Kick-off: camera-equipped prosthetic hand

A university rehabilitation group wants a right hand that can see, for trials with people amputated below the elbow. A camera on the hand sends 640 x 480 images to a laptop by USB. The laptop picks a grasp and sends commands by radio. The group's prosthetist fits each unit to one wearer. We plan 25 a year, at a build cost of about 9,000 euros.

Fit
- Adult size: at most 90 mm across the gloved knuckles, and 210 mm from wrist to straight middle fingertip.
- At most 1.2 kg complete.
- The first wearer's stump is 62 mm wide near the elbow and ends 145 mm short of the wrist line. Other wearers differ in shape.
- Two wireless muscle electrodes, 25 x 12 x 7 mm, lie on the forearm's skin.
- The group's balance charger has an eight-pole, A-coded M12 plug.

Performance
- 10.8 N in a pinch between thumb and index finger.
- Carries 1 kg in a closed grasp.
- Fingers close in 1.5 s when free.
- The wrist turns 90 degrees in 1 s, and can turn 1 kg whose weight lies 100 mm off the forearm's axis.
- 400 grasps between charges.
- The camera can be aimed by hand, at least 40 degrees to each side.

Safety and use
- With the power off, hand and wrist keep their hold. One switch stops every drive.
- If software lets the wrist run on, the hand's supply leads must survive.
- The wearer takes the hand off with the other hand, without tools. A knock must not release it.
- Trials are indoors, at tables with food and drink. Crumbs and splashes must stay out of the finger mechanisms.

The wearer's other hand is free for occasional settings. Layout, processes and suppliers are open.

**Design reasoning**

## What the pinch asks of a knuckle

The pinch sets the finger drive. With the index knuckle bent 56 degrees, the pad's force acts 47 mm from the knuckle and 34 mm from the middle joint. If the middle joint follows the knuckle at 1.09 to 1, the knuckle needs 10.8 N x (47 + 1.09 x 34) mm = 0.91 N m. The thumb is stiff beyond its knuckle and needs 10.8 x 70 = 0.76 N m. A fifth of the 1 kg load on a straight finger asks only 0.2 x 9.81 x 107 mm = 0.21 N m. The wrist needs 9.81 N x 0.1 m = 0.98 N m.

## Motors in the fingers, not in the palm

A 10 mm gearmotor is 39.8 mm long. Behind the index finger's hood, only about 31 mm of palm is left before the room in which the thumb swings, so a motor there would push the knuckles forward. I put each motor in its digit's first link. The knuckle housings are 16.4 mm wide at a pitch of 19 mm, so four take 73 mm and leave room between them for a glove.

All five digits have the same drive. That suits the cost aim: one set of fixtures serves 125 drives a year.

## A worm that walks round a fixed wheel

A bevel pair from motor to knuckle has room for perhaps 3 to 1. From 0.18 N m at the gearhead it would give 0.18 x 3 x 0.95 = 0.51 N m, and the object could push it open with the power off. A single-start worm on a 17-tooth wheel gives enough in the same room. A 1:1 mitre pair turns the drive to the worm, which walks round a bronze sector fixed in the digit's base.

At 0.93 A the motor gives 3.95 mN m, and 3.95 mN m x 64 x 17 x 0.23 = 0.988 N m, of which I count on 0.98. The 23 % is my estimate for the greased train. The worm stage is at about 35 %, and below 50 % a worm does not run backward.

The sector's teeth carry 0.98 N m / 5.95 mm = 165 N. A tooth is about 1.65 mm thick at its root, 1.4 mm high and 5 mm wide. Loaded at its tip it sees 6 x 165 x 1.4 / (5 x 1.65²) = 102 MPa. Drawn phosphor bronze yields near 300 MPa; root fatigue is still to be worked out.

One bracket of 7075 aluminium holds both shafts, so their seats are bored in line. The mitre gears load each other with about 0.18 N m / 2.65 mm = 68 N. The gearhead's bearing is rated for 30 N, so a yoke with a bronze bush supports the motor shaft beyond its gear.

## One motor for two finger joints

A second motor would fill the fingertip, which is 34 to 44 mm long. Instead, two 0.6 mm cords run from the base under the motor to the fingertip's core. Their drums of 4 and 3.65 mm radius, each plus half a cord, give the 1.09 ratio. In the pinch the cords share 10.8 x 34 / 3.95 = 93 N. A 3 mm tension spring straightens the joint.

## A thumb set by the other hand

The thumb must oppose the fingers, or lie beside them for a key grip. A sixth drive would add cost and take palm room, and the wearer has a free hand. So the thumb swings 95 degrees on a carrier between two bronze bushes, against a fibre washer that disc springs load. They press with 420 N. With a friction coefficient near 0.23, washer and shim hold 420 x 0.23 x (4.9 + 3.5) mm = 0.8 N m, or 8 N sideways at a straight thumb's tip. The pinch force lies nearly in the plane of the swing axis and hardly turns it.

## A wrist with a free centre

A 22 mm gearmotor on the axis would give 0.8 N m at its peak, short of 0.98, and would block the hand's leads. I set it 8 mm aside, where a 17-tooth pinion drives 49 internal teeth in the rotor. At 2 A that gives 0.7 x 49/17 x 0.85 = 1.7 N m, and 0.61 N m steadily. A coaxial contact in the centre carries the supply through any number of turns. A spring-applied brake holds the wrist.

Two 30 x 42 x 7 bearings carry the rotor. A 1 kg load 150 mm ahead and the hand's own weight make about 2 N m, or about 290 N on bearings 7 mm apart that are rated for 2.9 kN.

The hand plugs into the rotor, and six 4 mm balls lock it. A threaded ring would need several turns with one hand. A collar frees the balls in 20 degrees, but only while a sprung catch is pressed, so release takes two separate motions.

## Where the camera looks from

On the forearm the camera would not turn with the hand, and in the palm the object would cover it. It sits on the back of the hand, on a clip held by hook-and-loop tape. The clip tilts up to 60 degrees, and the ball pans 45 degrees each way between stops.

## Skins and covers at 25 a year

The covers, tubes, tips, sockets and camera pieces come to 20 shapes, most of them needed only 25 times a year. Moulds for them would outweigh the cost aim, so they are sintered in PA12. That also gives undercuts, such as the thumb's pocket and the battery pockets, as long as loose powder can get out. Highly loaded metal pieces are milled or turned from bar, with inside corners mostly of 1.6 mm for a 3 mm cutter.

The inner socket is a separate print, shaped to each wearer, with two windows for the electrodes. Its wings close in behind the elbow's knobs. The glove is one silicone skin, 0.8 mm thick, since seals at each joint would have no room.

## Supply and leads

At no-load speed, but with all motors at their limit and 0.2 s of stall at each end, closing and opening takes 2.65 s x 4.65 A = 12.3 A s, and two wrist turns of 90 degrees add about 2.3 A s. For 400 grasps that is 1.6 Ah. The two boards' processors and radios take about 0.1 A, or 0.8 Ah in eight hours. One 1.3 Ah pack would fall short, so there are two. They lie beside the wrist motor's rear end and behind it, and end 141 mm behind the wrist line, just ahead of the stump.

Each digit motor's leads run in a groove in the bracket. The fingers' leads have slack loops above the hand board, the thumb's below it. The board senses each motor's current in place of encoders, and cuts a stalled motor off after 0.2 s.

## Building and reaching it

Each digit is built complete, then screwed into a slot in the chassis or clamped to the thumb carrier. The chassis goes onto the wrist platform, followed by coupling, board, fairing and glove. Wrist drive, socket, batteries and inner socket follow, and the camera comes last. For service, the camera comes off its tape, the glove peels off, and three screws free the fairing. Two screws open the hatch over the power board's plugs.

## Check against the brief

- Knuckle width: met, 81 mm gloved. Length: met, about 190 mm.
- Mass: to be weighed. The first estimate was 1,030 g, but the pieces may come close to the 1.2 kg allowed. If they exceed it, the sockets' walls must be thinned.
- Stump: met, 62 mm wide and 145 mm short; a longer one needs the batteries moved. Electrodes: open; their front ends stand about 1 mm off the tapering skin, so the windows must slope. Charger plug: met, eight-pole M12 A.
- Pinch: to be tested. The pinch pose needs 0.91 N m, and a little for the glove, the return spring and the cords' friction, against 0.98 N m that rests on the estimated 23 %. A straight finger gives only about 9 N. If the pinch falls short, it needs a stronger gearmotor.
- 1 kg grasp: met on drive torque, 0.21 of 0.98 N m a finger. Grip on real objects is to be tested.
- Closing: 90 / 80 = 1.1 s at no-load speed; the glove's drag must be measured to show 1.5 s.
- Wrist: met, about 180 degrees a second; 1.7 N m against 0.98, for short moves only.
- 400 grasps: not shown. The estimate takes 2.4 of 2.6 Ah with the motors at their limit, too close for aged packs; these are to be tested, and enlarged if they fall short.
- Camera and radio: met, 640 x 480 by USB, 45 degrees each way, and a radio on each board.
- Hold without power: met by estimate for the worms, 35 % against 50 %, to be tested under shaking; friction holds the thumb's swing up to 8 N. The brake's torque isn't specified yet: it needs 0.98 x 17/49 = 0.34 N m at the gearbox. One switch: met, it cuts both packs' common rail.
- Wrist running on: met for the supply leads. The camera's lead would still wind up, so the controller must turn back; in case it fails, the lead needs a pull-apart plug.
- Tool-free release: met, once the camera is pulled off its tape, since its lead is held on the socket. Knocks: to be tested.
- Crumbs and splashes: to be tested. The glove covers the digits, but the collar's gap and the window round the camera's tape are not sealed; both need a sealing lip.
- Build cost: not costed; quotes must show the 9,000 euros. The shared drive, printed covers and hand-set thumb serve it.

Weak spots still open: the glove may keep the index finger a few degrees from straight, and a stronger spring in that room would tire in its hooks, so the glove must be thinner there. The rotor's teeth and ball seats are aluminium and may wear; they need a wear test, and steel if they fail. The gravest: the current limits and stall cut-off rest on firmware; without them, a lasting stall would overheat the motors, and could burn someone. Before release, each motor needs a cut-off that works without firmware, and the wrist's must let the brake fall in.

design.py (build123d, millimetres) builds the pieces and their assembly, and ends with product, the parts list, where each made piece names the folder of its shop programs. Its other words: bodies: what moves as one, the first standing still; joins: how the copies of a body hold; joints: a tree, each at 0 in the pose drawn; flexible: thin and springy; stops: copies that meet at the end of a range; couples: gears, screws, belts and cables; springs: their two ends; cables: drawn only; order: each copy with the way it comes from, and how far; show: about six seconds of the product at work; stands: false if it is held, hung or bolted down; mounted: what a wall, door or bench holds; comes_out: pulls right out; bends: pressed aside as the other moves; in_place: wound, tied or threaded where it sits; yearly: how many are made in a year; spec: the ratings, loads, sizes and flows of such a product; drives: what moves each axis; tools: tool points with their payload. Part 1 of 5:

FILE: design.py
"""Prosthetic right hand with a webcam on its back: five worm-driven digits, a thumb that swings by hand, and a wrist rotator in a forearm socket."""

import functools
import math
from bisect import bisect
from itertools import accumulate

from build123d import *


# The hand's frame: x from the wrist ring's face to the fingers, y to the thumb, z to the back of the hand.
ARM_RISE, WRIST_HEIGHT = 30, 143.3

# Fingers: knuckle pivot x, y, z; knuckle angle
FINGERS = {"index": (104.5, 28.5, 5, 56), "middle": (109, 9.5, 7, 17), "ring": (100, -9.5, 5, 17), "little": (92, -28.5, 5, 17)}
FINGER_PITCH, KNUCKLE_RANGE = 19, 90
THUMB_Y, THUMB_X, THUMB_OUT = 17, 46, 21.5  # the swing axis; the flexion pivot along it and out from it
THUMB_SWING, SWING_RANGE, THUMB_FLEX = 11, (-10, 85), 64.5

# A digit's frame: origin on the knuckle pivot, x along the motor, z to the back. Its drive is packed with molybdenum grease
MODULE, PRESSURE, BACKLASH = 0.7, 20, 0.05
WORM_PRESSURE, WHEEL_SHIFT, TIP_ROOM = 25, 0.5, 0.15  # steep flanks and a profile shift make the bronze teeth short and thick
WHEEL_TEETH, WHEEL_W, WHEEL_R, WHEEL_FLAT, WHEEL_GAPS, GAPS_AT = 17, 5, 6.85, 2.9, 7, 135
WORM_PD, WORM_CUT, WORM_HUB, WORM_PIN_Z = 8, 2.6, 5, 3.4
WORM_LEAD = math.pi * MODULE
LEAD_ANGLE = math.degrees(math.atan(MODULE / WORM_PD))
WORM_X = -(WORM_PD + MODULE * WHEEL_TEETH) / 2
WORM_DATUM = WORM_PD / 2 - WHEEL_SHIFT * MODULE  # the radius at which thread and groove are equally wide
WORM_CREST, WORM_ROOT = WORM_DATUM + MODULE, -WORM_X - WHEEL_R - TIP_ROOM
JOURNAL, RUN, SLIP = 3, 0.04, 0.02  # the worm's bearings; play of a running fit, and of a seat that is filled with retaining compound
MITRE_MODULE, MITRE_TEETH, MITRE_BORE, MITRE_FLAT, MITRE_BACK, MITRE_FRONT, MITRE_HUB = 0.4, 16, 2, 0.75, 4.6, 2.1, 5
MOTOR_Z, MOTOR_D, GEARHEAD_L, MOTOR_L, NOSE_D, NOSE_PITCH, NOSE_L = 12, 10, 15.9, 39.8, 8, 0.5, 2.1  # a 10 x 24 motor on its gearhead
WALL_BACK, WALL_T, WALL_R = WORM_X + MITRE_BACK + 0.1, 2.2, 5.3
MOTOR_X = WALL_BACK + WALL_T
MOTOR_END = MOTOR_X + MOTOR_L
PIVOT_D, PIVOT_PLAY, PIVOT_HEAD, PIVOT_HEAD_T = 3, 0.025, 3.8, 0.6
SECTOR_PIN, SECTOR_PIN_D, SECTOR_PIN_L, SECTOR_PIN_WAIST = (0, -4.9), 2, 10.2, 1.4
BASE_SCREW_X, BASE_HOLE, BASE_BORE, BASE_BORE_DEEP = -THUMB_OUT, 3.5, 6, 5.5
BASE_W, BASE_HEAD, BASE_DRUM, DRUM_FLAT, BASE_DEEP, HOOD_ROOM, TAIL_BACK = 9.2, 4.7, 4, -3.45, 10, 16.7, BASE_SCREW_X - 4.5
TENDON_D, TENDON_ROOM, TENDON_FLOOR = 0.6, 0.9, -6.8  # a cord lies in a recess on each side of base and core
BRACKET_W, BRACKET_BACK, LUG_R, LUG_GAP = 14, -13, 3.4, 9.4
REBATE_X, REBATE = -3.6, 0.4  # in the bracket's sides, for the tube's flange
LOWER_LIMB, UPPER_LIMB, LIMB_FRONT, WEB_BACK, WHEEL_ROOM = (-5.6, -3.5), (5.2, 7.3), -6.3, -8.3, (-4.7, 6.5, 6.8)
YOKE_X, YOKE_Z = (WORM_X + 0.2, WORM_X + MITRE_FRONT - 0.1), (MOTOR_Z - 1.9, MOTOR_Z + 1.9)  # it joins the cheeks, and carries the end of the motor's shaft
CHEEK, CHEEK_TOP, MITRE_ROOM = [(YOKE_X[0], YOKE_Z[1], 0.6), (YOKE_X[0], MOTOR_Z, 1.6), (-12, 9.5)], 15, 7.6
SHAFT_END, SHAFT_BUSH_D, SHAFT_BUSH_FLANGE, SHAFT_BUSH_FLANGE_T = 1.5, 2.5, 3.2, 0.4
THRUST_WASHER = (2.1, 4, 0.15)  # bore, outside, thickness; it leads the mitre gear's thrust into the gearhead's case
BUSH_D, BUSH_FLANGE, BUSH_FLANGE_T = 4, 5.2, 0.5
PIP, PIP_D = (-5.6, 4.2), 1.6  # the hood's catches
LEAD_D, LEAD_R, LEAD_GROOVE, LEAD_GROOVE_W, LEAD_Y = 0.6, 5.6, [(-2, 14.2), (-14, 6.4)], 1.5, 6.1  # the motor's leads lie in the tube's upper corner, then in a groove outside the gears' room
CORNER, SMALL_CORNER = 1.6, 1.3  # inside corners that a 3 mm and a 2.5 mm cutter leave

# A digit's skin
KNUCKLE_W, KNUCKLE_TOP, KNUCKLE_EDGE, SKIN = 16.4, 18.7, 3.5, 1.05
FLANGE_BACK, FLANGE_FRONT, RIM_END, RIM_H, HOOD_BACK, HOOD_SWEEP = -3.4, 2.4, 4, 0.6, -16, 20.1
TUBE_W, TUBE_LOW, TUBE_TOP, TUBE_EDGE, MOTOR_PLAY = 13, 3, 18.3, 5, 0.2
JOINT, GUIDE, KEEL, THUMB_KEEL = (36, 5), (25.5, 3), (21.5, 1), (27.5, 2.6)  # the middle joint's pin, under the motor's end; the tendons' guide pin; where the boss round them begins, and its underside
PRONG_FROM, PRONG_W, EAR_W, EAR_R, EAR_AT = 27.2, 12, 16.2, 6.4, (-1.6, 4)
TERMINAL_R, TERMINAL_L, TERMINAL_ROOM = 3.3, 1.2, (4.5, 1.6)  # the room's radius and depth: it is round, since the motor's thread may leave the terminals at any angle
NOSE = [(5, -4, 4), (6.8, 8, 6), (3.8, TUBE_TOP - JOINT[1], 4)]  # the tube's end, about that pin
THUMB_PINS, THUMB_PIN_L, THUMB_END, TENON, TENON_W = [(5.9, 3.2), (7.1, 9.7)], 14, 3.6, (10.2, 0.6, 12), 7  # the thumb's tube ends in a tenon: its end, underside and back
ANCHOR, FAR_ANCHOR, CORD_POST = (5, 5.2), (25.6, 3.7), (3.8, 1.1)
PIN_SEAT, PIN_BOND, ANCHOR_SEAT = 1.96, 2.1, 0.98  # holes in nylon: for 2 mm spring pins, for bonded dowels, for 1 mm spring pins
AXLE_D, AXLE_SEAT, AXLE_BORE = 3, 2.9, 2.1
CORE_W, CORE_SLOT, CORE_HUB, CORE_DRUM, CORE_RIM, DRUM_FROM, DRUM_TO = 8, 3.4, 2.1, 3.65, 4.25, -110, -1.1
CORE_LOW, CORE_FLOOR, CORE_NECK, CORE_SHOULDER, CORE_TOP, CORE_L = -0.2, 1, 2.7, 6.6, 6.9, 27
CORE_TAPER, CORE_END = 20, 5.1  # where its back begins to fall, and its height at the end
TIP_SCREWS, TIP_SCREW_Y = [(9.7, 4), (14.7, 4)], 6.9  # the screws end inside the core's walls, clear of the spring
COUPLING = round((BASE_DRUM + TENDON_D / 2) / (CORE_DRUM + TENDON_D / 2), 2)  # middle joint to knuckle, from the tendons' two drums
SPRING_D, SPRING_WIRE, SPRING_COILS, SPRING_FREE, SPRING_ROOM = 3, 0.35, 41, 18.5, 3.6  # it straightens the middle joint against the glove
SPRING_TENSION = 1.2  # newtons, wound into the closed coils
# Sections along a link: x, y from, y to, z from, z to, fullness, height of the widest line
TIP_ROOT = [(1, -8, 8, -2.5, 12.6, 4, 4), (8, -7.9, 7.9, -2.4, 11.3, 4, 4), (15, -6.9, 6.9, -1.9, 10.3, 3.4, 4)]
FINGERTIP = [*TIP_ROOT, (24, -6.3, 6.3, -1.9, 10, 3.2, 3.8), (30, -6.2, 6.2, -3.3, 8.3, 2.9, 2.2), (35, -5.9, 5.9, -4.6, 6.4, 2.8, 0.6), (44.5, -4.8, 4.8, -5, 4.4, 2.8, -0.3)]
RING_TIP = [*FINGERTIP[:5], (34, -6, 6, -4.6, 6.4, 2.8, 0.6), (41.5, -5, 5, -5.2, 4.4, 2.8, -0.6)]
INDEX_TIP = [*TIP_ROOT, (24, -6.3, 6.3, -1.8, 11, 3.3, 4), (30, -6.3, 6.3, -1.9, 10, 3.1, 3.8), (36, -6.2, 6.2, -2.9, 9, 3, 3), (44.5, -5.8, 5.8, -3, 8.6, 3, 3)]
SHORT_TIP = [*TIP_ROOT, (24, -6.2, 6.2, -1.9, 9.2, 3.2, 3.6), (27.6, -6, 6, -2.8, 7.9, 3, 2.5), (35.5, -5.2, 5.2, -3.9, 6, 2.8, 0.8)]
THUMB_TIP = [(THUMB_END + 0.1, -6.9, 6.9, -2.2, 14, 3.4, 6), (10, -6.9, 6.9, -2.2, 13.5, 3.3, 5.7), (16, -6.7, 6.7, -2.1, 12.3, 3, 5.2), (22, -6.5, 6.5, -2, 11, 2.8, 4.6), (31, -6.1, 6.1, -1.5, 9.2, 2.7, 4), (41, -5.2, 5.2, 0, 8.6, 2.7, 4.6)]
# Each tip ends in a wedge: from the step behind the nail, along the nail's bed, round the edge, and back along the pad
WEDGES = {"index": [(31.6, 13), (32.1, 7.2, 0.5), (42.8, 5.9, 1), (43.4, 3.2, 1.5), (34.6, -4.6)], "middle": [(31.6, 12), (32.3, 5, 0.5), (43.4, 1.4, 1), (44, -0.9, 1), (31, -6.4)],
          "ring": [(31.6, 12), (32.3, 4.4, 0.5), (40.4, 0.7, 1), (40.9, -1.5, 1), (31, -6.4)], "little": [(29, 12), (29.6, 4.6, 0.5), (33.7, 2, 1), (34.2, -0.4, 1), (28.6, -4.8)],
          "thumb": [(29, 12), (30, 8.1, 0.5), (39.4, 7.7, 0.8), (39.4, 5.8, 1.5), (29.2, -3)]}
TIP_END, THUMB_EAR_R, THUMB_EAR_AT, THUMB_EAR_W, CREASE_W, CREASE_DEEP = (5, "z"), 7.4, (3.8, 6.2), 14.4, 0.8, 0.5
TIP_SEAM_W, TIP_SEAM_DEEP = 0.6, 0.35

# Palm
PLATFORM_X, PLATFORM_T, PLATFORM_R, PLATFORM_AT = 8, 8, 21.5, (1, -1)
PALM_X = PLATFORM_X + PLATFORM_T
WRIST_ROW = (PLATFORM_AT[0] - PLATFORM_R, PLATFORM_AT[0] + PLATFORM_R, PLATFORM_AT[1] - PLATFORM_R, PLATFORM_AT[1] + PLATFORM_R, (2, 2), PLATFORM_AT[1])
HAND = [(6, *WRIST_ROW), (PALM_X, *WRIST_ROW), (28, -24, 26, -21, 21, (2.5, 2.4), 1), (43, -30, 31.5, -16, 22.7, (3.2, 2.8), 4), (58, -35, 36, -12.5, 25.6, (3.8, 3.4), 6),
        (72, -38.5, 38.5, -10.5, 28.4, (4.4, 4.2), 7), (86, -39, 39, -10, 31, (4.8, 4.6), 7), (97, -39, 39, -9.6, 31.6, (4.8, 4.8), 7), (116, -39, 39, -9, 27, (4.8, 4.8), 7)]
COVER_WALL, SEAM = 1.5, 0.1
PARTING = [(0, 9.5), (57.5, 9.5, 2), (61.5, 3.2, 2.5), (69, 3.2), (70, 7.8), (130, 7.8)]  # the fairing's lower edge, x and z
PAD_TOP, PAD_FRONT, PAD_UNDER, PAD_SLOPE, PAD_L, PAD_W, PAD_R = -6.2, 2.5, -6.4, 13, 45, 21, 5.5  # the pad has a lobe under each knuckle
BROW = [(-2.5, PAD_TOP), (-5, -3.5), (-6, 3, 3), (-3, 6, 6), (0, 13, 20), (2.7, 22.6, 3), (-5, 33)]  # the covers' front edge, about a knuckle
CHASSIS_TOP, SPINE_Y, SPINE_UNDER, FOOT_UNDER, FOOT_END, HEAD_W = 10.5, (-15, -4), 3.5, -9.5, 32, 36.8
FOOT_SCREWS, FOOT_DOWELS = [(-9.5, 3.8), (-9.5, -2.8)], [(-9.5, 8.5), (-9.5, -7.5)]
LUG_X, LUG_HALF = (THUMB_X + BASE_DEEP + 1.2, THUMB_X + BASE_DEEP + 6.7), 5
BOARD_Z, BOARD_T, BOARD_X, BOARD_W, BOARD_NIP, BOARD_SCREWS = 12.6, 1.2, (32, 76), 38, 4, [(36, -9.5), (72, 15.5), (72, -15.5)]
MOTOR_PLUGS, THUMB_PLUG, POWER_PLUG = {"index": 9, "middle": 3, "ring": -3, "little": -9}, 10, 0.5  # across the board's front and rear edges
FAIRING_SCREWS, PALM_SCREWS = [(69.5, 26), (64, -25), (27, -9.5)], [(74, 0, 0), (28.5, -9.5, FOOT_UNDER)]
SIDE_SCREW, SIDE_LUG_X, SIDE_LUG_Y, SIDE_LUG_TOP = (92.7, 3.7), (83, 95.2), (37.05, 38.85), 7.4  # the band's screw, and the chassis's lug for it beside the index finger's hood
BOSS_D, BOSS_FLOOR, RELIEF_END, DOWEL_DEEP, DOWEL_SLIP = 7.4, 2, 69, 5, 2.05  # a dowel is tight in one piece, and slips into the other
TAPPED = {2: 5.1, 2.5: 5.4, 3: 7, 4: 6.9}  # depths of blind holes, by thread
BAND = [(70.1, 7.7), (69.1, 3), (64.5, 3, 1.5), (63.6, -2.6, 2), (68, -2.8, 2), (70.5, -0.3, 2), (95.6, -0.3, 2.5), (96.4, 5, 3), (98.6, 7.7)]  # the side band, x and z
BAND_Y, BAND_SEAM, BAND_PEG, BAND_PEG_D, GROOVE_W, GROOVE_DEEP, PAD_X = 40.1, 76.4, (66.4, 0), 2.4, 0.6, 0.3, 72
VALLEYS, VALLEY_R = [(107, 28.5, 11), (103, 29.5, 7), (95, 29.9, 2)], 6  # between the knuckles: x and z of the floor at the edge, and its fall

# Thumb carrier: its frame lies on the swing axis
SPIGOT_D, SPIGOT_BUSH, SPIGOT_BUSH_L, SPIGOT_FLANGE, SPIGOT_FLANGE_T, SPIGOT_FROM = 6, 7.5, 2.5, 8.4, 0.6, 14  # the carrier floats 0.6 each way, so that it always bears on the fibre washer
FIBRE, SHIM = (8, 11.5, 1), (4, 8, 0.2)  # washers: bore, outside, thickness
CARRIER_X, CARRIER_FOOT, FOOT_T, HUB_D, HUB_END, POST_D, CARRIER_HEAD, CARRIER_TOP = PALM_X + FIBRE[2], 17, 2.5, 13, 27, 9, THUMB_X - 4, THUMB_X + 2
STOP_D, STOP_L, STOP_R, STOP_ANGLE, NOTCH_R, NOTCH_DEEP = 2.5, 8, 7.2, 140, 5.8, 2.8
FRICTION_SEAT, DISC_T, DISC_H, DISC_PAIRS = 13.9, 0.4, 0.45, 3  # nested pairs, set face to face, press with 420 N after 0.45 of travel, for about 0.8 N m of friction
STUD_THREAD, STUD_RELIEF, STUD_PILOT, STUD_CONE, STUD_SLOT = 5.5, 1.5, 2, 2.6, 1
SHROUD_R, SHROUD_WALL, SHROUD_END, SHROUD_EDGE = 10.2, 1.5, THUMB_X + BASE_DEEP + 0.4, 4
SHROUD = [(CARRIER_X, -9.9, 9.9, -12, 9.9, (2, 2.2), 0), (21, -SHROUD_R, SHROUD_R, -23, SHROUD_R, (2, 3), 0), (27, -SHROUD_R, SHROUD_R, -35, SHROUD_R, (2, 4.5), 0), (38, -SHROUD_R, SHROUD_R, -46, SHROUD_R, (2, 5), 0),
          (SHROUD_END + 1, -SHROUD_R, SHROUD_R, -46, SHROUD_R, (2, 5), 0)]
SHROUD_SIDE = [(16, -9), (22, -19.5, 12), (30, -26, 15), (39.5, -35, 7), (47, -26.5, 8), (51.5, -23.6, 3), (SHROUD_END, -23.6, 2)]  # its cheeks reach over the hood
WINDOW_PLAY, POCKET_PLAY, POCKET_OVER = 0.8, 1.2, 10  # round the shroud; the pocket is wider, and goes some degrees further, for the plate and its screw
POCKET_WALL, ROOF_END, LEAD_SLOT = 0.9, 54.5, (30, 42, -5, 6)
SHROUD_SCREW_X, SHROUD_SCREW_ANGLE, SHROUD_SEAT = 23, 15, 8
PATCH = [(48.8, 3, 3), (41, 3, 3), (32.3, -3.4, 3), (31, -8, 3), (34, -15.8, 3.5), (44.6, -15.8, 3), (47.8, -11.4, 3), (46.6, -4)]
PATCH_HOLES, PATCH_EYE, PATCH_T, PATCH_HOLE, PATCH_SEAT = [(44.5, 0), (37.9, -4.9), (43.3, -11.8), (37.3, -11.9)], (43.6, -5.2), 0.8, 3.6, SHROUD_R - 0.3

# Glove: sizes of its inside. A digit's rib is a point on its back, one on its palm side, half its width, and the fullness of those two sides
GLOVE, GLOVE_GRIP, CUFF_FROM, CUFF_R = 0.8, 0.3, 7, 23.7
GLOVE_PALM = [(10, -20.8, 22.8, -22.8, 20.8, (2, 2), -1), (17, -21.7, 27.3, -23, 21, (2, 2.1), -0.5), (28, -24.5, 28.6, -21.5, 21.3, (2.5, 2.4), 1), (43, -30.2, 31.9, -16.4, 23, (3.2, 2.8), 4), (58, -35.2, 37.2, -13, 25.9, (3.8, 3.4), 6),
              (72, -38.7, 39.8, -10.8, 28.7, (4.5, 4.2), 7), (86, -39.2, 40.3, -10.2, 31.2, (5, 4.6), 7), (98, -39.2, 40.3, -10, 31.9, (5, 4.6), 7), (106, -39.4, 40, -9.2, 31.2, (5.6, 5.2), 7), (118.5, -39.8, 39.6, -5.8, 27.8, (6, 5.2), 7)]
GLOVE_END, KNUCKLE_ARCH = (5, "dome"), (50, 11, 63)  # the palm's front is rounded, and bowed along the knuckles: x where the bow begins, y of its crown, and its radius
ROOT_RIBS = [((-6, 20.4), (-6, -9), 8.5, 5, 4), ((1, 21), (0.5, -9), 8.5, 5, 4)]  # about the knuckle
LINK_RIBS = [((-2, 19.6), (9, -3), 8.4, 5.5, 3.5), ((11, 18.6), (15, 0.6), 7.2, 3.2, 3), ((21, 18.5), (22, 0.6), 7, 2.8, 4), ((29, 18.9), (28, 0.3), 8.2, 3.3, 3.8), ((35.5, 19.4), (32.5, 0.2), 8.5, 3.6, 3.6)]  # along the first link
JOINT_RIBS = {name: ((0.5, 12.6 if name == "index" else 14.3), (1.2, -5), 8.6, 3.9, 3.6) for name in FINGERS}  # each halves its middle joint's angle
TIP_RIBS = [((6, 12.1), (7, -3.5), 8.2, 3.8, 3.8), ((15, 10.8), (15, -2.3), 7.1, 3.3, 3.3)]  # from the middle joint on
END_RIBS = {"index": [((25, 11.3), (25, -1.9), 6.4, 3.3, 3.3), ((31.8, 10.2), (31, -2.1), 6.4, 3.2, 3.1), ((34.4, 7.6), (34, -2.7), 6.4, 4.5, 3.2), ((37, 7.1), (37, -2.8), 6.4, 5.5, 3.8), ((41.5, 6.3), (41.5, 1.3), 5.7, 5, 5), ((43.6, 5.1), (43.6, 3.6), 3.8, 3, 3)],
            "middle": [((25, 10.2), (25, -2.1), 6.4, 3.2, 3.2), ((31.8, 8), (31, -3.7), 6.3, 3, 2.9), ((34.4, 4.9), (34, -4.6), 6.2, 4, 3), ((37, 3.9), (37, -4.3), 5.9, 4.5, 4), ((42, 2.2), (42, -2), 4.9, 5, 5), ((44.1, 0.7), (44.1, -0.5), 2.6, 3, 3)],
            "ring": [((25, 10.2), (25, -2.1), 6.4, 3.2, 3.2), ((31.8, 7.9), (31, -3.9), 6.3, 3, 2.9), ((34.4, 4.3), (34, -5), 6.2, 4, 3), ((37, 2.8), (37, -4.6), 5.9, 4.5, 3), ((40.7, 1), (40.7, -3.2), 4.7, 4.5, 3), ((42.7, -0.9), (42.7, -2.1), 2.4, 3, 3)],
            "little": [((24, 9.4), (24, -2.1), 6.3, 3.2, 3.2), ((29.2, 7.7), (28, -3.1), 6.2, 3, 3), ((31.8, 4.2), (31, -3.7), 6, 4, 3), ((35, 2.2), (35, -2), 4.7, 4, 3), ((37, 0.8), (37, -0.4), 2.4, 3, 3)]}
BALL_RIBS = [((15.5, 1), (73, 1), 9.6, 6, 2.5), ((14.5, -7), (68, -7), 11.2, 7, 2.8), ((17.6, -15), (61, -13), 11.2, 6, 3.8), ((23.6, -23), (58.5, -18.5), 11, 5, 5), ((28.5, -31), (57.6, -23), 10.8, 5, 5)]  # the thumb's ball and web, about the carrier
THUMB_RIBS = [((-39, 14), (-22.3, -5.6), 10.2, 5, 2.8), ((-31, 14), (-19, -3), 8.4, 4.5, 2.8), ((-16, 13.5), (-12.5, -2.5), 6.8, 2.8, 2.8), ((-4, 13.8), (-4, -2.8), 7.3, 3, 3.8), ((4, 14.6), (4, -2.9), 7.7, 5, 4.4), ((16, 12.6), (16, -2.4), 6.9, 3, 3),
              ((28, 10.1), (28, -1.9), 6.4, 2.8, 2.8), ((32.5, 8.5), (32, -1.2), 6.2, 3.6, 3.4), ((37.5, 8.8), (37.5, 3.8), 5.7, 5, 5), ((41.8, 11), (42.4, 7), 5, 2.6, 2.6), ((44.2, 10), (44.3, 8.8), 2.2, 2.4, 2.4)]  # along the thumb, about its ears

# Wrist
RING_D, RING_T, RING_RECESS, SLEEVE_D, SLEEVE_END, RING_BORE = 50, 2.5, 1.7, 46, -39, 38
RING_SCREW_X, RING_SCREW_ANGLES, PLATE_SCREW_ANGLES = -10.5, [-11, 79, 214], [60, 180, 300]
BEARING, BEARING_X, RACE_D, RACE_LIP, RACE_BALL, RACE_BALLS = (30, 42, 7), -14, 36, 37.8, 3, 22
BEARING_END = BEARING_X - 2 * BEARING[2]
ROTOR_D, ROTOR_BORE, ROTOR_END, TEETH_FROM, CLIP_GROOVE, CLIP_T, FLANGE_D, FLANGE_END = 32, 26, -32, -26, 28.6, 1.5, 37.4, -7.5
ROTOR_CHAMFER = 1  # it clears the head of the thumb's friction screw
WRIST_MODULE, WRIST_BACKLASH, PINION_TEETH, ROTOR_TEETH, PINION_X = 0.5, 0.05, 17, 49, (-32.4, -26.2)
WRIST_MOTOR_Y = WRIST_MODULE * (ROTOR_TEETH - PINION_TEETH) / 2
PLATE_X, PLATE_BORE, PLATE_SHAFT_HOLE, PLATE_HEAD_DEEP = (-38.5, -33), 40, 6, 2.7
WRIST_MOTOR_D, WRIST_GEAR_L, WRIST_MOTOR_L, WRIST_BRAKE_L, WRIST_BOSS, WRIST_BOSS_H, WRIST_SHAFT, WRIST_SHAFT_L, WRIST_FLAT, WRIST_PCD = 22, 21.7, 74, 20, 12, 2, 4, 15.5, 1.5, 17
WRIST_HOLE_ANGLES, WRIST_HOLE_DEEP = (45, 135, 225, 315), 4
WRIST_MOTOR_SCREWS = [(WRIST_MOTOR_Y + WRIST_PCD / 2 * math.cos(math.radians(a)), WRIST_PCD / 2 * math.sin(math.radians(a))) for a in WRIST_HOLE_ANGLES]
LEAD_HOLE_Y, LEAD_HOLE, SUPPLY_D = -8, 5, 1.6
BRIDGE_X, BRIDGE_R, BRIDGE_LEG, PINION_HUB, COAX_STEM = (-26, -22.6), 11.7, 4.2, 5.5, 5
BRIDGE_SCREWS, BRIDGE_DOWELS = [(-2.4, 8.2), (-2.4, -8.2)], [(-6, 6.3), (-6, -6.3)]
COLLAR_D, COLLAR_X, COLLAR_PLAY, COLLAR_TURN, BALL_D, BALL_X, BALLS, DIMPLE = 44.4, (-1.2, 6.8), 0.1, 20, 4, 3.8, 6, 3.5
BALL_HOLE, BALL_LIP, BALL_HOLE_DEEP, RELIEF_BACK = BALL_D + 0.1, BALL_D - 0.2, 2.65, 1.5
KEY_X, KEY_ANGLE, KEY_R, KEY_MOUTH = 5.8, 180, 15.6, 5.4
DOG_X, DOG_D, DOG_L, DOG_R, DOG_FLOOR = 1.3, 2, 1.75, 14.4, 13.85  # the collar's stop screw, and its slot behind the key's
# The collar's catch rocks in a slot; its places are across and along the radius through its pin
CATCH_X, CATCH_ANGLE, CATCH_T, CATCH_SLOT, CATCH_PIN_R, CATCH_HOLE, CATCH_FLOOR = 3.3, 100, 3, 3.3, 20.1, 2.05, 17.9
TOOTH_TURN, TOOTH_W, TOOTH_R, LOCK_NOTCH_W, LOCK_NOTCH_FLOOR = 28, 2, 14.75, 2.7, 14.45
CATCH_TAIL, CATCH_BUTTON, CATCH_LIFT, CATCH_WINDOW, WINDOW_FLOOR = (-10.8, 19.7), [(-3.5, 21.8), (-8, 22.3, 2), (-10.8, 21.4, 0.6)], 9.6, (5, 11.8), 13.2
CATCH_SPRING_AT, CATCH_SPRING_SEAT, CATCH_SPRING_HOLE = -8.7, 15.3, 3
CATCH_SPRING_D, CATCH_SPRING_WIRE, CATCH_SPRING_COILS, CATCH_SPRING_FREE = 2.8, 0.35, 4.5, 5.5  # 2.2 N at rest, 5 N pressed
PLUG_END, PLUG_PILOT, PLUG_SCREW_R, PLUG_SCREW_SEAT, COAX_D, COAX_L, WIRE_BORE = -10, 12, 9, 2, 10, 12, 7
PLUG_SCREWS = [(PLUG_SCREW_R * math.cos(math.radians(a)), PLUG_SCREW_R * math.sin(math.radians(a))) for a in (0, 120, 240)]

# Forearm socket
SOCKET = [(-220, -38, 38, -37, 41, 2.2, 2), (-165, -37, 37, -36, 40.5, 2.2, 2), (-113, -34.5, 34.5, -33.5, 38, 2.2, 2), (-90, -33, 33, -32, 36, 2.2, 2), (-58, -30.5, 30.5, -29.5, 32.6, 2.1, 1.5),
          (-36, -28, 28, -27.5, 29, 2, 0.7), (-17, -25.8, 25.8, -26, 25.8, 2, 0), (-RING_T, -24.6, 24.6, -24.6, 24.6, 2, 0)]
SOCKET_WALL, SOCKET_SEAT, RING_SCREW_SEAT = 2.2, -20, 25
LINER = [(-220, -35.5, 35.5, -34.5, 38.5, 2.2, 2), (-215, -35.4, 35.4, -34.4, 38.4, 2.2, 2), (-209, -35, 35, -34, 38, 2.2, 2), (-196, -30.5, 30.5, -29.5, 33.5, 2.2, 2), (-168, -26.5, 26.5, -25.5, 29.5, 2.1, 2), (-143, -22, 22, -20, 24, 2, 2)]
LIMB = [(-224, -31, 31, -30, 34, 2.2, 2), (-196, -28.3, 28.3, -27.3, 31.3, 2.2, 2), (-168, -24.5, 24.5, -23.5, 27.5, 2.1, 2), (-145, -20, 20, -18, 22, 2, 2)]
# Wings reach round the elbow's two knobs, and close in behind them
BRIM = [(-221, -35, 35, -34, 38, 2.2, 2), (-240, -36, 36, -32, 50, 2.5, 9), (-256, -31.5, 31.5, -30, 58, 2.8, 14), (-272, -26.5, 26.5, -28, 60, 3, 16)]
BRIM_WALL, WING = 3, [(-220, -16), (-250, -9, 20), (-271, 12, 14), (-263, 38, 12), (-238, 31, 15), (-220, 22)]
LINER_SCREW_X, INSERT_SEAT, FOREARM_Z = -214, 2.4, 2
ELECTRODE, ELECTRODE_X, ELECTRODE_Y, ELECTRODE_PLAY = (25, 7, 12), -182, 25.8, 0.4
PACK, PACK_X, PACK_OFF, PACK_PLAY, PACK_POCKET, PACK_EDGE, PAD_T = (52, 34, 12), -89, 20.7, 0.7, 19, 2, 1
PACK_Z = (FOREARM_Z + PACK_OFF, FOREARM_Z - PACK_OFF)
POWER_BOARD, POWER_AT, POWER_HOLES = (68, 23, 1.6), (-98, -6.6), [(-30.3, 0), (7.5, 8)]
# Plugs, from the board's middle: place, and the height at which the leads leave
POWER_PLUGS = {"pack 1": (-21, 5.2, 10), "pack 2": (-21, -5.2, 10), "switch": (-4.5, -6.1, 10.9), "hand": (-3.5, 8.1, 10.7), "motor": (6, -7.2, 7), "brake": (5.2, 1.6, 6), "charge": (20.5, -7.7, 6)}
HATCH, HATCH_AT, HATCH_SLOPE, HATCH_RIM, HATCH_SCREW = (84, 29), (-108, -29.2), 3.5, 2, 38
SWITCH_AT, CONNECTOR_AT, PANEL_T, CLEAT_AT = (-50, -30.4), (22, 0, 3), 2, (-162, -39.4)  # the connector stands on the hatch
JACK_THREAD, JACK_SHELL, JACK_CORE, JACK_PCD, JACK_FACE, JACK_FLOOR = 12, 16, 8.4, 5.5, 10, 1  # the charger's socket: M12 x 1 inside, M16 x 1.5 in the panel
JACK_FLANGE, JACK_NUT, JACK_TAIL, CAP_HEAD, CAP_THREAD = (20, 3), (19, 3), (6, 4), 3, 6
USB_AT, USB_BODY = (215, 54), (22, 16, 8)

# Camera: the clip's frame lies on its hinge, and the ball's frame has x along the lens
CLIP_AT, CLIP_SLOPE, CLIP_L, CLIP_W, CLIP_OPEN = (36.5, 7, 27.3), 10.5, 60, 30, 60
CLIP, TAPE = Pos(*CLIP_AT) * Rot(0, -CLIP_SLOPE, 0), (14.5, CLIP_L)
HINGE_R, HINGE_W, LEAF_UNDER, LEAF_TOP = 3.3, 18, -1, 0.8
CLIP_ARM = [(3.8, -14.2, 14.2, 0, 5.6, (5, 6), 3.6), (14, -15, 15, -2, 7.3, (4.5, 6), 2.6), (28, -15.4, 15.4, -3, 8.3, (4.5, 6), 2.2), (39, -15.4, 15.4, -3, 7.7, (4.5, 6), 2), (47, -15.4, 15.4, -4, 6.8, (4.5, 6), 2),
            (54, -15.4, 15.4, -6, 7.5, (4.5, 6), 2), (59, -15.4, 15.4, -8, 6.6, (4.5, 6), 1.2), (62.4, -15, 15, -9, 3, (4.5, 6), -1.6), (65, -13.5, 13.5, -10, -2, (4.5, 6), -5)]
CLIP_ARM_UNDER = [(3, 3.4), (20, LEAF_TOP, 60), (CLIP_L + 0.5, LEAF_TOP, 0.6), (61.8, -3.4, 0.8), (64.6, -3, 1.2), (64.6, 1)]  # its lip curls down over the tape's end
BALL_AT, EYE_R, EYE_WALL, EYE_TURN, EYE_DIP, SPLIT_TILT = (56.8, 0, 24.2), 19.3, 1.6, 9, 4.5, 20
NECK_D, NECK_END, NECK_SEAT, NECK_WASHER = 7, 3.4, 2.2, (2.7, 6, 0.5)  # a wave washer presses with 15 N
PAN_RANGE, PAN_LUG, PAN_LUG_R = 45, 2, 5.5  # the ball turns on its neck, each way, until a lug meets the end of its notch
FOCUS_IN, FOCUS_OUT, LENS_PITCH, HOLDER_L, FOCUS_WASHER = 0.4, 4.7, 0.5, 9.5, (12, 15, 2.7)  # the lens's travel to the shell and off its thread; a foam washer brakes it
EYE_SCREW, EYE_SCREW_SEAT, TAB_Y = (-6.4, 3.6), 16.1, (11.2, 14.7)
SENSOR_BOARD, SENSOR_X, SENSOR_SCREW_Z, CAMERA_PLUG = (22, 27.6, 1.2), 1, 11.2, -5.5
LENS_D, LENS_X, BEZEL_D, BEZEL_X, CORD_ANGLE, CORD_D = 14.4, (7, 14, 19.2), 24, 19.5, 26, 2.6


# Smooth bodies through rows of sections


def section(x, y0, y1, z0, z1, n, mid, slope, side, bow=0, crown=0):
    """The outline across X at x: y0 to y1 wide at height mid, z0 to z1 high. n: 2 an ellipse, 3 full, 6 nearly square; (above, below) if they differ. Both halves lean in from mid by slope, the draft. bow curves it back on both sides of y = crown."""
    y, half, edges = (y0 + y1) / 2, (y1 - y0) / 2, []
    for high, power in zip((z1 - mid, z0 - mid), n if isinstance(n, tuple) else (n, n)):
        if abs(high) < 1e-6:
            edges.append(Edge.make_line((x, y1, mid), (x, y0, mid)))
            continue
        lean = min(slope * abs(high), 0.6 * half)
        turns = [k * math.pi / 400 for k in range(401)]
        rise = [abs(math.sin(t)) ** (2 / power) if 0 < k < 400 else 0 for k, t in enumerate(turns)]
        fine = [Vector(x, y + (half - lean * r) * math.copysign(abs(math.cos(t)) ** (2 / power), math.cos(t)), mid + high * r) for t, r in zip(turns, rise)]
        fine = [p - Vector(bow * (p.Y - crown) ** 2 / 2, 0, 0) for p in fine] if bow else fine
        run = [0, *accumulate((b - a).length for a, b in zip(fine, fine[1:]))]
        spots = [(bisect(run, s := run[-1] * k / 12) - 1, s) for k in range(1, 12)]
        points = [fine[0], *(fine[i] + (fine[i + 1] - fine[i]) * ((s - run[i]) / (run[i + 1] - run[i])) for i, s in spots), fine[-1]]
        ways = [Vector(0, -lean, way * high).normalized() * (run[-1] / 12) for way in (1, -1)]
        edges.append(Edge.make_spline(points, ways, parameters=list(range(13)), scale=False))
    return Wire([edges[side < 0], Edge.make_line((x, y0, mid), (x, y1, mid))] if side else edges)


def rounded(s, depth, how):
    """Rows that close the end s over depth: a "dome", a barrel about "y" or "z" (which narrows at its tip, for draft), or "flat" with an edge of that radius."""
    x, y0, y1, z0, z1, n, mid = s
    y, out = (y0 + y1) / 2, []
    for f in (0.12, 0.2, 0.3, 0.4, 0.5, 0.6, 0.7, 0.8, 0.87, 0.93, 0.97, 0.99, 1):
        fy, fz = {"dome": (f, f), "y": (1, f), "z": (f, 1 - (1 - f) ** 4 * 1.3), "flat": (1, 1)}[how]
        edge = abs(depth) * (1 - f) * (how == "flat")
        out.append((x + depth * (1 - math.sqrt(1 - f * f)), y + (y0 - y) * fy + edge, y + (y1 - y) * fy - edge, mid + (z0 - mid) * fz + edge, mid + (z1 - mid) * fz - edge, n, mid))
    return out


def eased(flat, steps, count):
    """Rows of numbers at even steps, on curves that pass through the given ones and never overshoot them: a loft through uneven sections bulges."""
    rates = [[(v - u) / h for u, v in zip(a, b)] for a, b, h in zip(flat, flat[1:], steps)]
    slopes = [rates[0], *([2 * p * q / (p + q) if p * q > 0 else 0 for p, q in zip(a, b)] for a, b in zip(rates, rates[1:])), rates[-1]]
    out = []
    for i in range(count):
        s, k = i * sum(steps) / (count - 1), 0
        while k < len(steps) - 1 and s > steps[k]:
            s, k = s - steps[k], k + 1
        t, h = s / steps[k], steps[k]
        out.append([(1 + 2 * t) * (1 - t) ** 2 * a + t * (1 - t) ** 2 * h * p + t * t * (3 - 2 * t) * b + t * t * (t - 1) * h * q for a, b, p, q in zip(flat[k], flat[k + 1], slopes[k], slopes[k + 1])])
    return out


def even(rows, least):
    flat = [(*r[:5], *(r[5] if isinstance(r[5], tuple) else (r[5], r[5])), r[6]) for r in rows]
    steps = [math.hypot(b[0] - a[0], max(abs(v - u) for u, v in zip(a[1:5], b[1:5]))) for a, b in zip(flat, flat[1:])]
    return [(*r[:5], (r[5], r[6]), r[7]) for r in eased(flat, steps, min(max(round(sum(steps) / 15), least), 40))]


def laid(rows, wall, start, end, past, least):
    rows = [(*r[:5], r[5] if len(r) > 5 else 2.5, r[6] if len(r) > 6 else (r[3] + r[4]) / 2) for r in rows]
    if wall:
        slope = lambda k, i: (rows[min(k + 1, len(rows) - 1)][i] - rows[max(k - 1, 0)][i]) / (rows[min(k + 1, len(rows) - 1)][0] - rows[max(k - 1, 0)][0])
        rows = [(r[0], *(r[i] + wall * math.hypot(1, slope(k, i)) * (1 if i % 2 else -1) for i in range(1, 5)), *r[5:]) for k, r in enumerate(rows)]
    for way, how in ((1, start), (-1, end)):
        first, rest = (rows[0], rows[1:]) if way > 0 else (rows[-1], rows[-2::-1])
        first = (first[0] + way * (wall if how else -past * bool(wall)), *first[1:])
        rows = ((rounded(first, way * max(how[0] - wall, 1), how[1]) if how else [first]) + rest)[::way]
    return even(rows, least)


def body(rows, wall=0.0, start=None, end=None, side=0, past=1.0, draft=0, at=Plane.XY, least=20):
    """A smooth solid along X through rows (x, y0, y1, z0, z1, n, mid); n and mid may be left off; mid = z0 (a flat bottom) is for solid bodies with square or dome ends only.
    start, end: (depth, "dome", "y", "z" or "flat") closes that end inside the first or last x, round or with an edge radius, and the next row lies further in than depth; None cuts it square and leaves it open.
    With wall: the room inside, which runs past an open end. side: 1 or -1 gives only what lies above or below mid; a room then reaches 1 past it, so that a half shell is the one less the other. at: where X, Y and Z lie. least: the fewest sections."""
    rows = [(*r[:6], r[6] - side * bool(wall)) for r in laid(rows, wall, start, end, past, least)]
    near = [(rows[max(k - 1, 0)], rows[min(k + 1, len(rows) - 1)]) for k in range(len(rows))]
    steep = [min(math.hypot(1, max(abs(b[1] - a[1]), abs(b[2] - a[2])) / (b[0] - a[0])), 4) for a, b in near]
    return Solid.make_loft([at * section(*r, math.tan(math.radians(draft)) * s, side) for r, s in zip(rows, steep)])


# Sketches that several pieces use

ON = (Align.CENTER, Align.CENTER, Align.MIN)
UNDER = (Align.CENTER, Align.CENTER, Align.MAX)


def polar(r, angle):
    return r * math.cos(math.radians(angle)), r * math.sin(math.radians(angle))


def outline(corners):
    """A flat shape through corners (x, y), or (x, y, radius) where one is rounded."""
    with BuildSketch() as flat:
        Polygon(*[c[:2] for c in corners], align=None)
        for x, y, *radius in corners:
            if radius:
                fillet(flat.vertices().sort_by_distance((x, y, 0))[0], radius[0])
    face = flat.face()
    return face if face.normal_at().Z > 0 else -face


def oblong(x0, x1, y0, y1, *radius):
    return outline([(x0, y0, *radius), (x1, y0, *radius), (x1, y1, *radius), (x0, y1, *radius)])


def disc(r, x=0, y=0):
    return Face(Wire.make_circle(r, Plane((x, y, 0))))


def side(y=0):
    """The plane of a side view, x and z; it faces -y."""
    return Plane.XZ.offset(-y)


def across(x):
    """The plane of a section, y and z; it faces +x."""
    return Plane.YZ.offset(x)


def radial(x, angle, r):
    """A place at r from the x axis, turned from +y toward +z, with its z pointing outward."""
    return Location(Plane((x, *polar(r, angle)), x_dir=(1, 0, 0), z_dir=(0, *polar(1, angle))))


def facing(point, way):
    return Location(Plane(point, z_dir=way))


def flank(module, teeth, r, thinner):
    """Half the angle that an involute tooth fills at radius r."""
    base = module * teeth / 2 * math.cos(math.radians(PRESSURE))
    involute = lambda a: math.tan(a) - a
    return math.degrees((math.pi / 2 - thinner / module) / teeth + involute(math.radians(PRESSURE)) - involute(math.acos(min(base / r, 1))))


def gear(module, teeth, thinner):
    """A hobbed spur gear's outline, with a tooth on +x and round roots."""
    root, tip = module * (teeth / 2 - 1.22), module * (teeth / 2 + 1)
    foot = max(module * teeth / 2 * math.cos(math.radians(PRESSURE)), root + 0.45 * module)
    radii = [foot, (foot + tip) / 2, tip]
    flanks = lambda k, way: [polar(r, 360 * k / teeth + way * flank(module, teeth, r, thinner)) for r in radii]
    edges = []
    for k in range(teeth):
        up, down = flanks(k, -1), flanks(k, 1)
        edges += [Edge.make_three_point_arc(*up), Edge.make_line(up[2], down[2]), Edge.make_three_point_arc(*down[::-1]), Edge.make_three_point_arc(down[0], polar(root, 360 * (k + 0.5) / teeth), flanks(k + 1, -1)[0])]
    return Face(Wire(edges))


# A digit's drive, the same in all five


def make_digit_base():
    floor, slot = LOWER_LIMB[0], WHEEL_W / 2 + 0.05  # the open finger's bracket stops on the floor, and the closed finger's tube on the front
    with BuildPart() as base:
        with BuildSketch(Plane.XZ) as profile:
            add(outline([(-BASE_HEAD, 0), (-BASE_HEAD, floor, CORNER), (-HOOD_ROOM, floor, CORNER), (-HOOD_ROOM, 0), (TAIL_BACK, 0), (TAIL_BACK, -BASE_DEEP, 1), (TUBE_LOW, -BASE_DEEP, 1), (TUBE_LOW, 0)]))
            Circle(BASE_HEAD)
            fillet(profile.vertices().sort_by_distance((TUBE_LOW, -3.6, 0))[0], CORNER)
        extrude(amount=BASE_W / 2, both=True)
        with BuildSketch(mode=Mode.PRIVATE) as drum:  # the tendons wrap this, on their way to the sector's pin
            Circle(BASE_DRUM)
            add(oblong(-5, 5, -5, DRUM_FLAT), mode=Mode.SUBTRACT)
        for way in (1, -1):
            with BuildSketch(side(way * BASE_W / 2)):
                add(oblong(LIMB_FRONT, 8, TENDON_FLOOR, 8, CORNER))
                add(drum.sketch, mode=Mode.SUBTRACT)
            extrude(amount=way * TENDON_ROOM, mode=Mode.SUBTRACT)
        extrude(Plane.XY.offset(-WHEEL_R - 0.2) * oblong(LIMB_FRONT - 0.2, 9, -slot, slot, 2.1), 2 * WHEEL_R, mode=Mode.SUBTRACT)
        for at, d in (((0, 0), PIVOT_D), (SECTOR_PIN, SECTOR_PIN_D)):
            extrude(side() * disc(d / 2, *at), BASE_W, both=True, mode=Mode.SUBTRACT)
        with Locations(facing((BASE_SCREW_X, 0, -BASE_DEEP), (0, 0, -1))):
            CounterBoreHole(BASE_HOLE / 2, BASE_BORE / 2, BASE_BORE_DEEP)
    return base.part


def thread_half(r):
    """Half the width of the worm's thread at radius r, without backlash."""
    return WORM_LEAD / 4 - (r - WORM_DATUM) * math.tan(math.radians(WORM_PRESSURE))


def tooth_gap(y):
    """The room that the worm's thread sweeps out of the wheel as the two roll together, y from the wheel's middle plane; it lies on +x."""
    pitch, hob = MODULE * WHEEL_TEETH / 2, WORM_CREST + TIP_ROOM
    root, flanks = -WORM_X - math.sqrt(hob**2 - y**2), ([], [])
    for share in (0, 0.04, 0.12, 0.25, 0.45, 0.7, 1):
        r, swept = root + share * (WHEEL_R + 0.25 - root), []
        for k in range(-40, 41):
            turn = math.acos(root / r) * k / 40
            out = -WORM_X - r * math.cos(turn)
            middle = r * math.sin(turn) - WORM_LEAD * math.atan2(y, out) / (2 * math.pi)
            half = thread_half(math.hypot(out, y)) + BACKLASH / 2
            swept += [math.degrees(turn - (middle + way * half) / pitch) for way in (1, -1)]
        for flank_points, angle in zip(flanks, (min(swept), max(swept))):
            flank_points.append(Vector(polar(r, angle)[0], y, -polar(r, angle)[1]))
    low, high = flanks
    return Face(Wire([Edge.make_spline(low), Edge.make_line(low[-1], high[-1]), Edge.make_spline(high[::-1]), Edge.make_line(high[0], low[0])]))


GAP_ANGLES = [GAPS_AT + (k - WHEEL_GAPS // 2) * 360 / WHEEL_TEETH for k in range(WHEEL_GAPS)]


def make_wheel_sector():
    """Its gaps are hollow, so that they wrap the worm and touch it along lines. It has teeth only where the worm runs."""
    with BuildPart() as gap:
        loft([tooth_gap((WHEEL_W / 2 + 0.1) * k / 3) for k in range(-3, 4)])
    with BuildPart() as wheel:
        extrude(side() * disc(WHEEL_R), WHEEL_W / 2, both=True)
        for angle in GAP_ANGLES:
            add(gap.part.moved(Rot(0, -angle, 0)), mode=Mode.SUBTRACT)
        extrude(Rot(0, -GAP_ANGLES[0], 0) * disc(WORM_CREST + TIP_ROOM + 0.03, -WORM_X), -4, mode=Mode.SUBTRACT)  # no part of a tooth is left beside the flat
        extrude(side() * oblong(WHEEL_FLAT, 8, -8, 8), WHEEL_W, both=True, mode=Mode.SUBTRACT)  # the tube passes here
        for at, d in (((0, 0), PIVOT_D), (SECTOR_PIN, SECTOR_PIN_D)):
            extrude(side() * disc(d / 2, *at), WHEEL_W, both=True, mode=Mode.SUBTRACT)
    return wheel.part


def closed(profile):
    return [(0, profile[0][1]), *profile, (0, profile[-1][1])]


BASE_CORD_Y, CORE_CORD_Y = (BASE_W - TENDON_ROOM) / 2, (CORE_W - TENDON_ROOM) / 2

def sector_pin_profile():
    """Radius and height; a tendon's eye lies in the groove near each end."""
    r, waist, end = (SECTOR_PIN_D - SLIP) / 2, SECTOR_PIN_WAIST / 2, SECTOR_PIN_L / 2
    half = [(r, BASE_CORD_Y - 0.4), (waist, BASE_CORD_Y - 0.4), (waist, BASE_CORD_Y + 0.4), (r, BASE_CORD_Y + 0.4), (r, end - 0.2), (r - 0.2, end)]
    return [*((x, -z) for x, z in half[::-1]), *half]


def make_sector_pin():
    with BuildPart() as pin:
        revolve(Plane.XZ * outline(closed(sector_pin_profile())), Axis.Z)
    return pin.part


def lug_outline(grow=0):
    """The bracket's side: the lug round the pivot, and its gussets to the lower limb and to the gearhead's wall."""
    r, low, high = LUG_R + grow, LOWER_LIMB[0] - grow, UPPER_LIMB[1] + 4 * grow
    with BuildSketch() as lug:
        Circle(r)
        add(outline([(WEB_BACK, low), (WALL_BACK, low), polar(r, -70), polar(r, 48), (MOTOR_X, high), (WEB_BACK, high)]))
    return lug.face()


def make_gear_bracket():
    """One piece holds both shafts at both ends: two limbs for the worm's bushes, and the gearhead's wall with a yoke beyond the mitre gear. Each pair is bored in line."""
    half, gap, top = BRACKET_W / 2, LUG_GAP / 2, MOTOR_Z + WALL_R
    (low, under), (over, high), (wheel_x, wheel_z, wheel_w) = LOWER_LIMB, UPPER_LIMB, WHEEL_ROOM
    with BuildPart() as bracket:
        with BuildSketch(Plane.XZ) as profile:
            add(lug_outline())
            add(outline([(BRACKET_BACK, low), (WALL_BACK, low), (MOTOR_X, 0), (MOTOR_X, top), (WALL_BACK, top), (WALL_BACK, YOKE_Z[1], CORNER), *CHEEK, (BRACKET_BACK, high),
                         (BRACKET_BACK, over - 0.2), (WEB_BACK, over - 0.2, CORNER), (WEB_BACK, under + 0.2, CORNER), (BRACKET_BACK, under + 0.2)]))
            fillet(profile.vertices().sort_by_distance((MOTOR_X, high, 0))[0], CORNER)
        extrude(amount=half, both=True)
        with BuildSketch(Plane.YZ):  # the wall is round above the gearhead
            y, z = polar(WALL_R, 69)
            add(outline([(-half, low), (half, low), (half, CHEEK_TOP), (y, MOTOR_Z + z), (-y, MOTOR_Z + z), (-half, CHEEK_TOP)]))
            with Locations((0, MOTOR_Z)):
                Circle(WALL_R)
        extrude(amount=15, both=True, mode=Mode.INTERSECT)
        for way in (1, -1):
            extrude(Plane.XY.offset(low) * oblong(REBATE_X, 8, way * (half - REBATE), way * half), top - low, mode=Mode.SUBTRACT)
        extrude(across(BRACKET_BACK) * oblong(-gap, gap, under, over, CORNER), 20, mode=Mode.SUBTRACT)  # room for the worm, with the seats of the bushes' flanges
        extrude(across(LIMB_FRONT) * oblong(-gap, gap, low - 3, 0), 20, mode=Mode.SUBTRACT)  # for the base
        extrude(across(wheel_x) * oblong(-wheel_w / 2, wheel_w / 2, 0, wheel_z, CORNER), 20, mode=Mode.SUBTRACT)  # for the wheel
        extrude(across(MOTOR_X) * oblong(-gap, gap, 0, MOTOR_Z, CORNER), 20, mode=Mode.SUBTRACT)  # for the gearhead
        for ends in ((BRACKET_BACK - 3, YOKE_X[0]), (YOKE_X[1], WALL_BACK)):  # for the mitre gears: behind, before and under the yoke
            extrude(Plane.XY.offset(high) * oblong(*ends, -MITRE_ROOM / 2, MITRE_ROOM / 2, SMALL_CORNER), top, mode=Mode.SUBTRACT)
        extrude(across(BRACKET_BACK) * oblong(-MITRE_ROOM / 2, MITRE_ROOM / 2, high, YOKE_Z[0], SMALL_CORNER), (YOKE_X[1] + WALL_BACK) / 2 - BRACKET_BACK, mode=Mode.SUBTRACT)
        with BuildSketch(side(half)):
            SlotArc(Edge.make_line(*LEAD_GROOVE), LEAD_GROOVE_W)
        extrude(amount=half - LEAD_Y + 0.4, mode=Mode.SUBTRACT)
        extrude(Plane.XY.offset(low) * disc(BUSH_D / 2, WORM_X), high - low, mode=Mode.SUBTRACT)
        with Locations(facing((MOTOR_X, 0, MOTOR_Z), (1, 0, 0))):
            Hole(NOSE_D / 2, WALL_T + 1.8)  # M8 x 0.5 for the gearhead's nose
            Hole(SHAFT_BUSH_D / 2)
        with Locations(side(-half)):
            Hole(PIVOT_D / 2)
        with Locations(*[facing((PIP[0], way * half, PIP[1]), (0, way, 0)) for way in (1, -1)]):
            Hole(PIP_D / 2, 1)
    return bracket.part


WORM_ENDS = (LOWER_LIMB[1] + BUSH_FLANGE_T + RUN, UPPER_LIMB[0] - BUSH_FLANGE_T - RUN)
WORM_GAP = WORM_LEAD - 2 * thread_half(WORM_ROOT) + BACKLASH  # the groove's width at its root


def make_worm():
    """A sleeve between the two bushes' flanges, pinned to its shaft."""
    out = WORM_CREST + 0.2
    wide = (WORM_LEAD + BACKLASH) / 2 - thread_half(out)
    with BuildPart() as turn:  # one turn of the right-hand groove
        sweep(Plane.XZ * outline([(WORM_ROOT, -WORM_GAP / 2), (out, -wide), (out, wide), (WORM_ROOT, WORM_GAP / 2)]), Edge.make_helix(WORM_LEAD, WORM_LEAD, WORM_PD / 2), is_frenet=True)
    with BuildPart() as worm:
        Cylinder(WORM_CREST, 2 * WORM_CUT)
        extrude(Plane.XY.offset(WORM_ENDS[0]) * disc(WORM_HUB / 2), WORM_ENDS[1] - WORM_ENDS[0])
        for k in range(-2, 2):
            add(turn.part.moved(Pos(0, 0, k * WORM_LEAD)), mode=Mode.SUBTRACT)
        Hole(JOURNAL / 2)
        extrude(side() * disc(0.5, 0, WORM_PIN_Z), WORM_HUB, both=True, mode=Mode.SUBTRACT)
    return worm.part


def shaft_steps():
    """Diameter, from and to of the worm's journal and of the mitre gear's seat."""
    return [(JOURNAL - PIVOT_PLAY, LOWER_LIMB[0] + 0.1, MOTOR_Z - MITRE_BACK), (MITRE_BORE - SLIP, MOTOR_Z - MITRE_BACK, MOTOR_Z - MITRE_FRONT)]


def shaft_profile(stock=0):
    """Radius and height, from the lower end up; stock is what grinding takes off."""
    (journal, z0, z1), (seat, _, z2) = [(d / 2 + stock, a, b) for d, a, b in shaft_steps()]
    return [(journal - 0.3, z0), (journal, z0 + 0.3), (journal, z1), (seat, z1), (seat, z2 - 0.3), (seat - 0.2, z2)]


def make_worm_shaft():
    with BuildPart() as shaft:
        revolve(Plane.XZ * outline(closed(shaft_profile())), Axis.Z)
        extrude(Plane.XY.offset(MOTOR_Z - MITRE_BACK) * oblong(MITRE_FLAT - SLIP / 2, 2, -2, 2), MITRE_BACK, mode=Mode.SUBTRACT)  # the mitre gear's flat
        extrude(side() * disc(0.5, 0, WORM_PIN_Z), JOURNAL, both=True, mode=Mode.SUBTRACT)
    return shaft.part


def bush_profile(bore, outside, length, flange, flange_t):
    """A flanged bush that is bonded in up to z = 0."""
    r = (outside - SLIP) / 2
    return [(bore / 2, -flange_t), (flange / 2, -flange_t), (flange / 2, 0), (r, 0), (r, length - 0.4), (r - 0.15, length), (bore / 2, length)]


WORM_BUSH = (JOURNAL, BUSH_D, UPPER_LIMB[1] - UPPER_LIMB[0] - 0.05, BUSH_FLANGE, BUSH_FLANGE_T)
SHAFT_BUSH = (SHAFT_END, SHAFT_BUSH_D, YOKE_X[1] - YOKE_X[0] - 0.05, SHAFT_BUSH_FLANGE, SHAFT_BUSH_FLANGE_T)
THUMB_BUSH = (SPIGOT_D, SPIGOT_BUSH, SPIGOT_BUSH_L, SPIGOT_FLANGE, SPIGOT_FLANGE_T)


def make_worm_bush():
    with BuildPart() as bush:
        revolve(Plane.XZ * outline(bush_profile(*WORM_BUSH)), Axis.Z)
    return bush.part


def make_shaft_bush():
    """It takes 45 N of the mitre gear's 70 N at a stall, and leaves the gearhead 25 N."""
    with BuildPart() as bush:
        revolve(Plane.XZ * outline(bush_profile(*SHAFT_BUSH)), Axis.Z)
    return bush.part


def pivot_profile():
    """It slides home against its head, is bonded in the lug next to that, and runs in base and sector."""
    half, r, head = KNUCKLE_W / 2, (PIVOT_D - PIVOT_PLAY) / 2, PIVOT_HEAD / 2
    return [(r - 0.5, -half), (r, -half + 0.9), (r, half - PIVOT_HEAD_T), (head, half - PIVOT_HEAD_T), (head, half - 0.2), (head - 0.2, half)]


def make_knuckle_pin():
    with BuildPart() as pin:
        revolve(Plane.XZ * outline(closed(pivot_profile())), Axis.Z)
    return pin.part


def flatted(d, flat, grow=0):
    """A shaft's section, with its flat toward +x."""
    with BuildSketch() as shaft:
        Circle((d + grow) / 2)
        add(oblong(flat + grow / 2, d, -d, d), mode=Mode.SUBTRACT)
    return shaft.face()


def make_mitre_gear():
    """A stock gear, with its cone's apex at the origin."""
    cone, virtual = MITRE_MODULE * MITRE_TEETH / math.sqrt(2), MITRE_TEETH * math.sqrt(2)
    heights = [-1.25 * MITRE_MODULE, 0, MITRE_MODULE]
    slopes = [math.tan(math.pi / 4 + math.atan(h / cone)) for h in heights]
    halves = [flank(MITRE_MODULE, virtual, cone + h, MITRE_MODULE / 10) * math.sqrt(2) for h in heights]
    tooth = [*zip(slopes, [-h for h in halves]), *zip(slopes[::-1], halves[::-1])]
    star = lambda deep: Plane.XY.offset(-deep) * outline([polar(s * deep, 360 * k / MITRE_TEETH + a) for k in range(MITRE_TEETH) for s, a in tooth])
    pitch = MITRE_MODULE * MITRE_TEETH / 2
    with BuildPart() as mitre:
        loft([star(MITRE_BACK), star(MITRE_FRONT)], ruled=True)
        revolve(Plane.XZ * outline([(0, -MITRE_BACK), (MITRE_HUB / 2, -MITRE_BACK), (MITRE_HUB / 2, MITRE_HUB / 2 - 2 * pitch), (2 * pitch - MITRE_FRONT, -MITRE_FRONT), (0, -MITRE_FRONT)]), Axis.Z, mode=Mode.INTERSECT)
        extrude(flatted(MITRE_BORE, MITRE_FLAT), -MITRE_BACK, mode=Mode.SUBTRACT)
    return mitre.part


LEAD_ANGLES = {1: 49, -1: 41}  # where the two leads lie round the motor


def make_finger_gearmotor():
    """Its nose is screwed home with threadlocker. The leads are soldered on after that, and laid across its end to the tube's channel."""
    r = MOTOR_D / 2
    with BuildPart() as motor:
        revolve(outline([(-NOSE_L, 1.05), (-NOSE_L, NOSE_D / 2), (0, NOSE_D / 2), (0, r), (GEARHEAD_L - 0.2, r), (GEARHEAD_L, r - 0.2), (GEARHEAD_L + 0.2, r), (MOTOR_L - 0.3, r), (MOTOR_L, r - 0.3), (MOTOR_L, 0), (4, 0), (4, 1.05)]), Axis.X)
        with Locations(*[radial(MOTOR_L, 45 + way * 12, TERMINAL_R) for way in (1, -1)]):
            Box(2 * TERMINAL_L, 0.8, 0.3)  # terminals
    return motor.part


def make_finger_motor_shaft():
    with BuildPart() as shaft:
        extrude(across(WORM_X + MITRE_BACK) * disc((MITRE_BORE - SLIP) / 2), MOTOR_X + 3.95 - WORM_X - MITRE_BACK)
        extrude(across(WORM_X + MITRE_FRONT) * Rot(0, 0, 90) * flatted(MITRE_BORE, MITRE_FLAT, -SLIP), MITRE_BACK - MITRE_FRONT)
        extrude(across(YOKE_X[0]) * disc((SHAFT_END - RUN) / 2), WORM_X + MITRE_FRONT - YOKE_X[0])
        chamfer(shaft.faces().sort_by(Axis.X)[0].edges(), 0.2)
    return shaft.part


# A digit's skin


def tube_section(grow=0):
    return oblong(-TUBE_W / 2 - grow, TUBE_W / 2 + grow, TUBE_LOW - grow, TUBE_TOP + grow, TUBE_EDGE + grow)
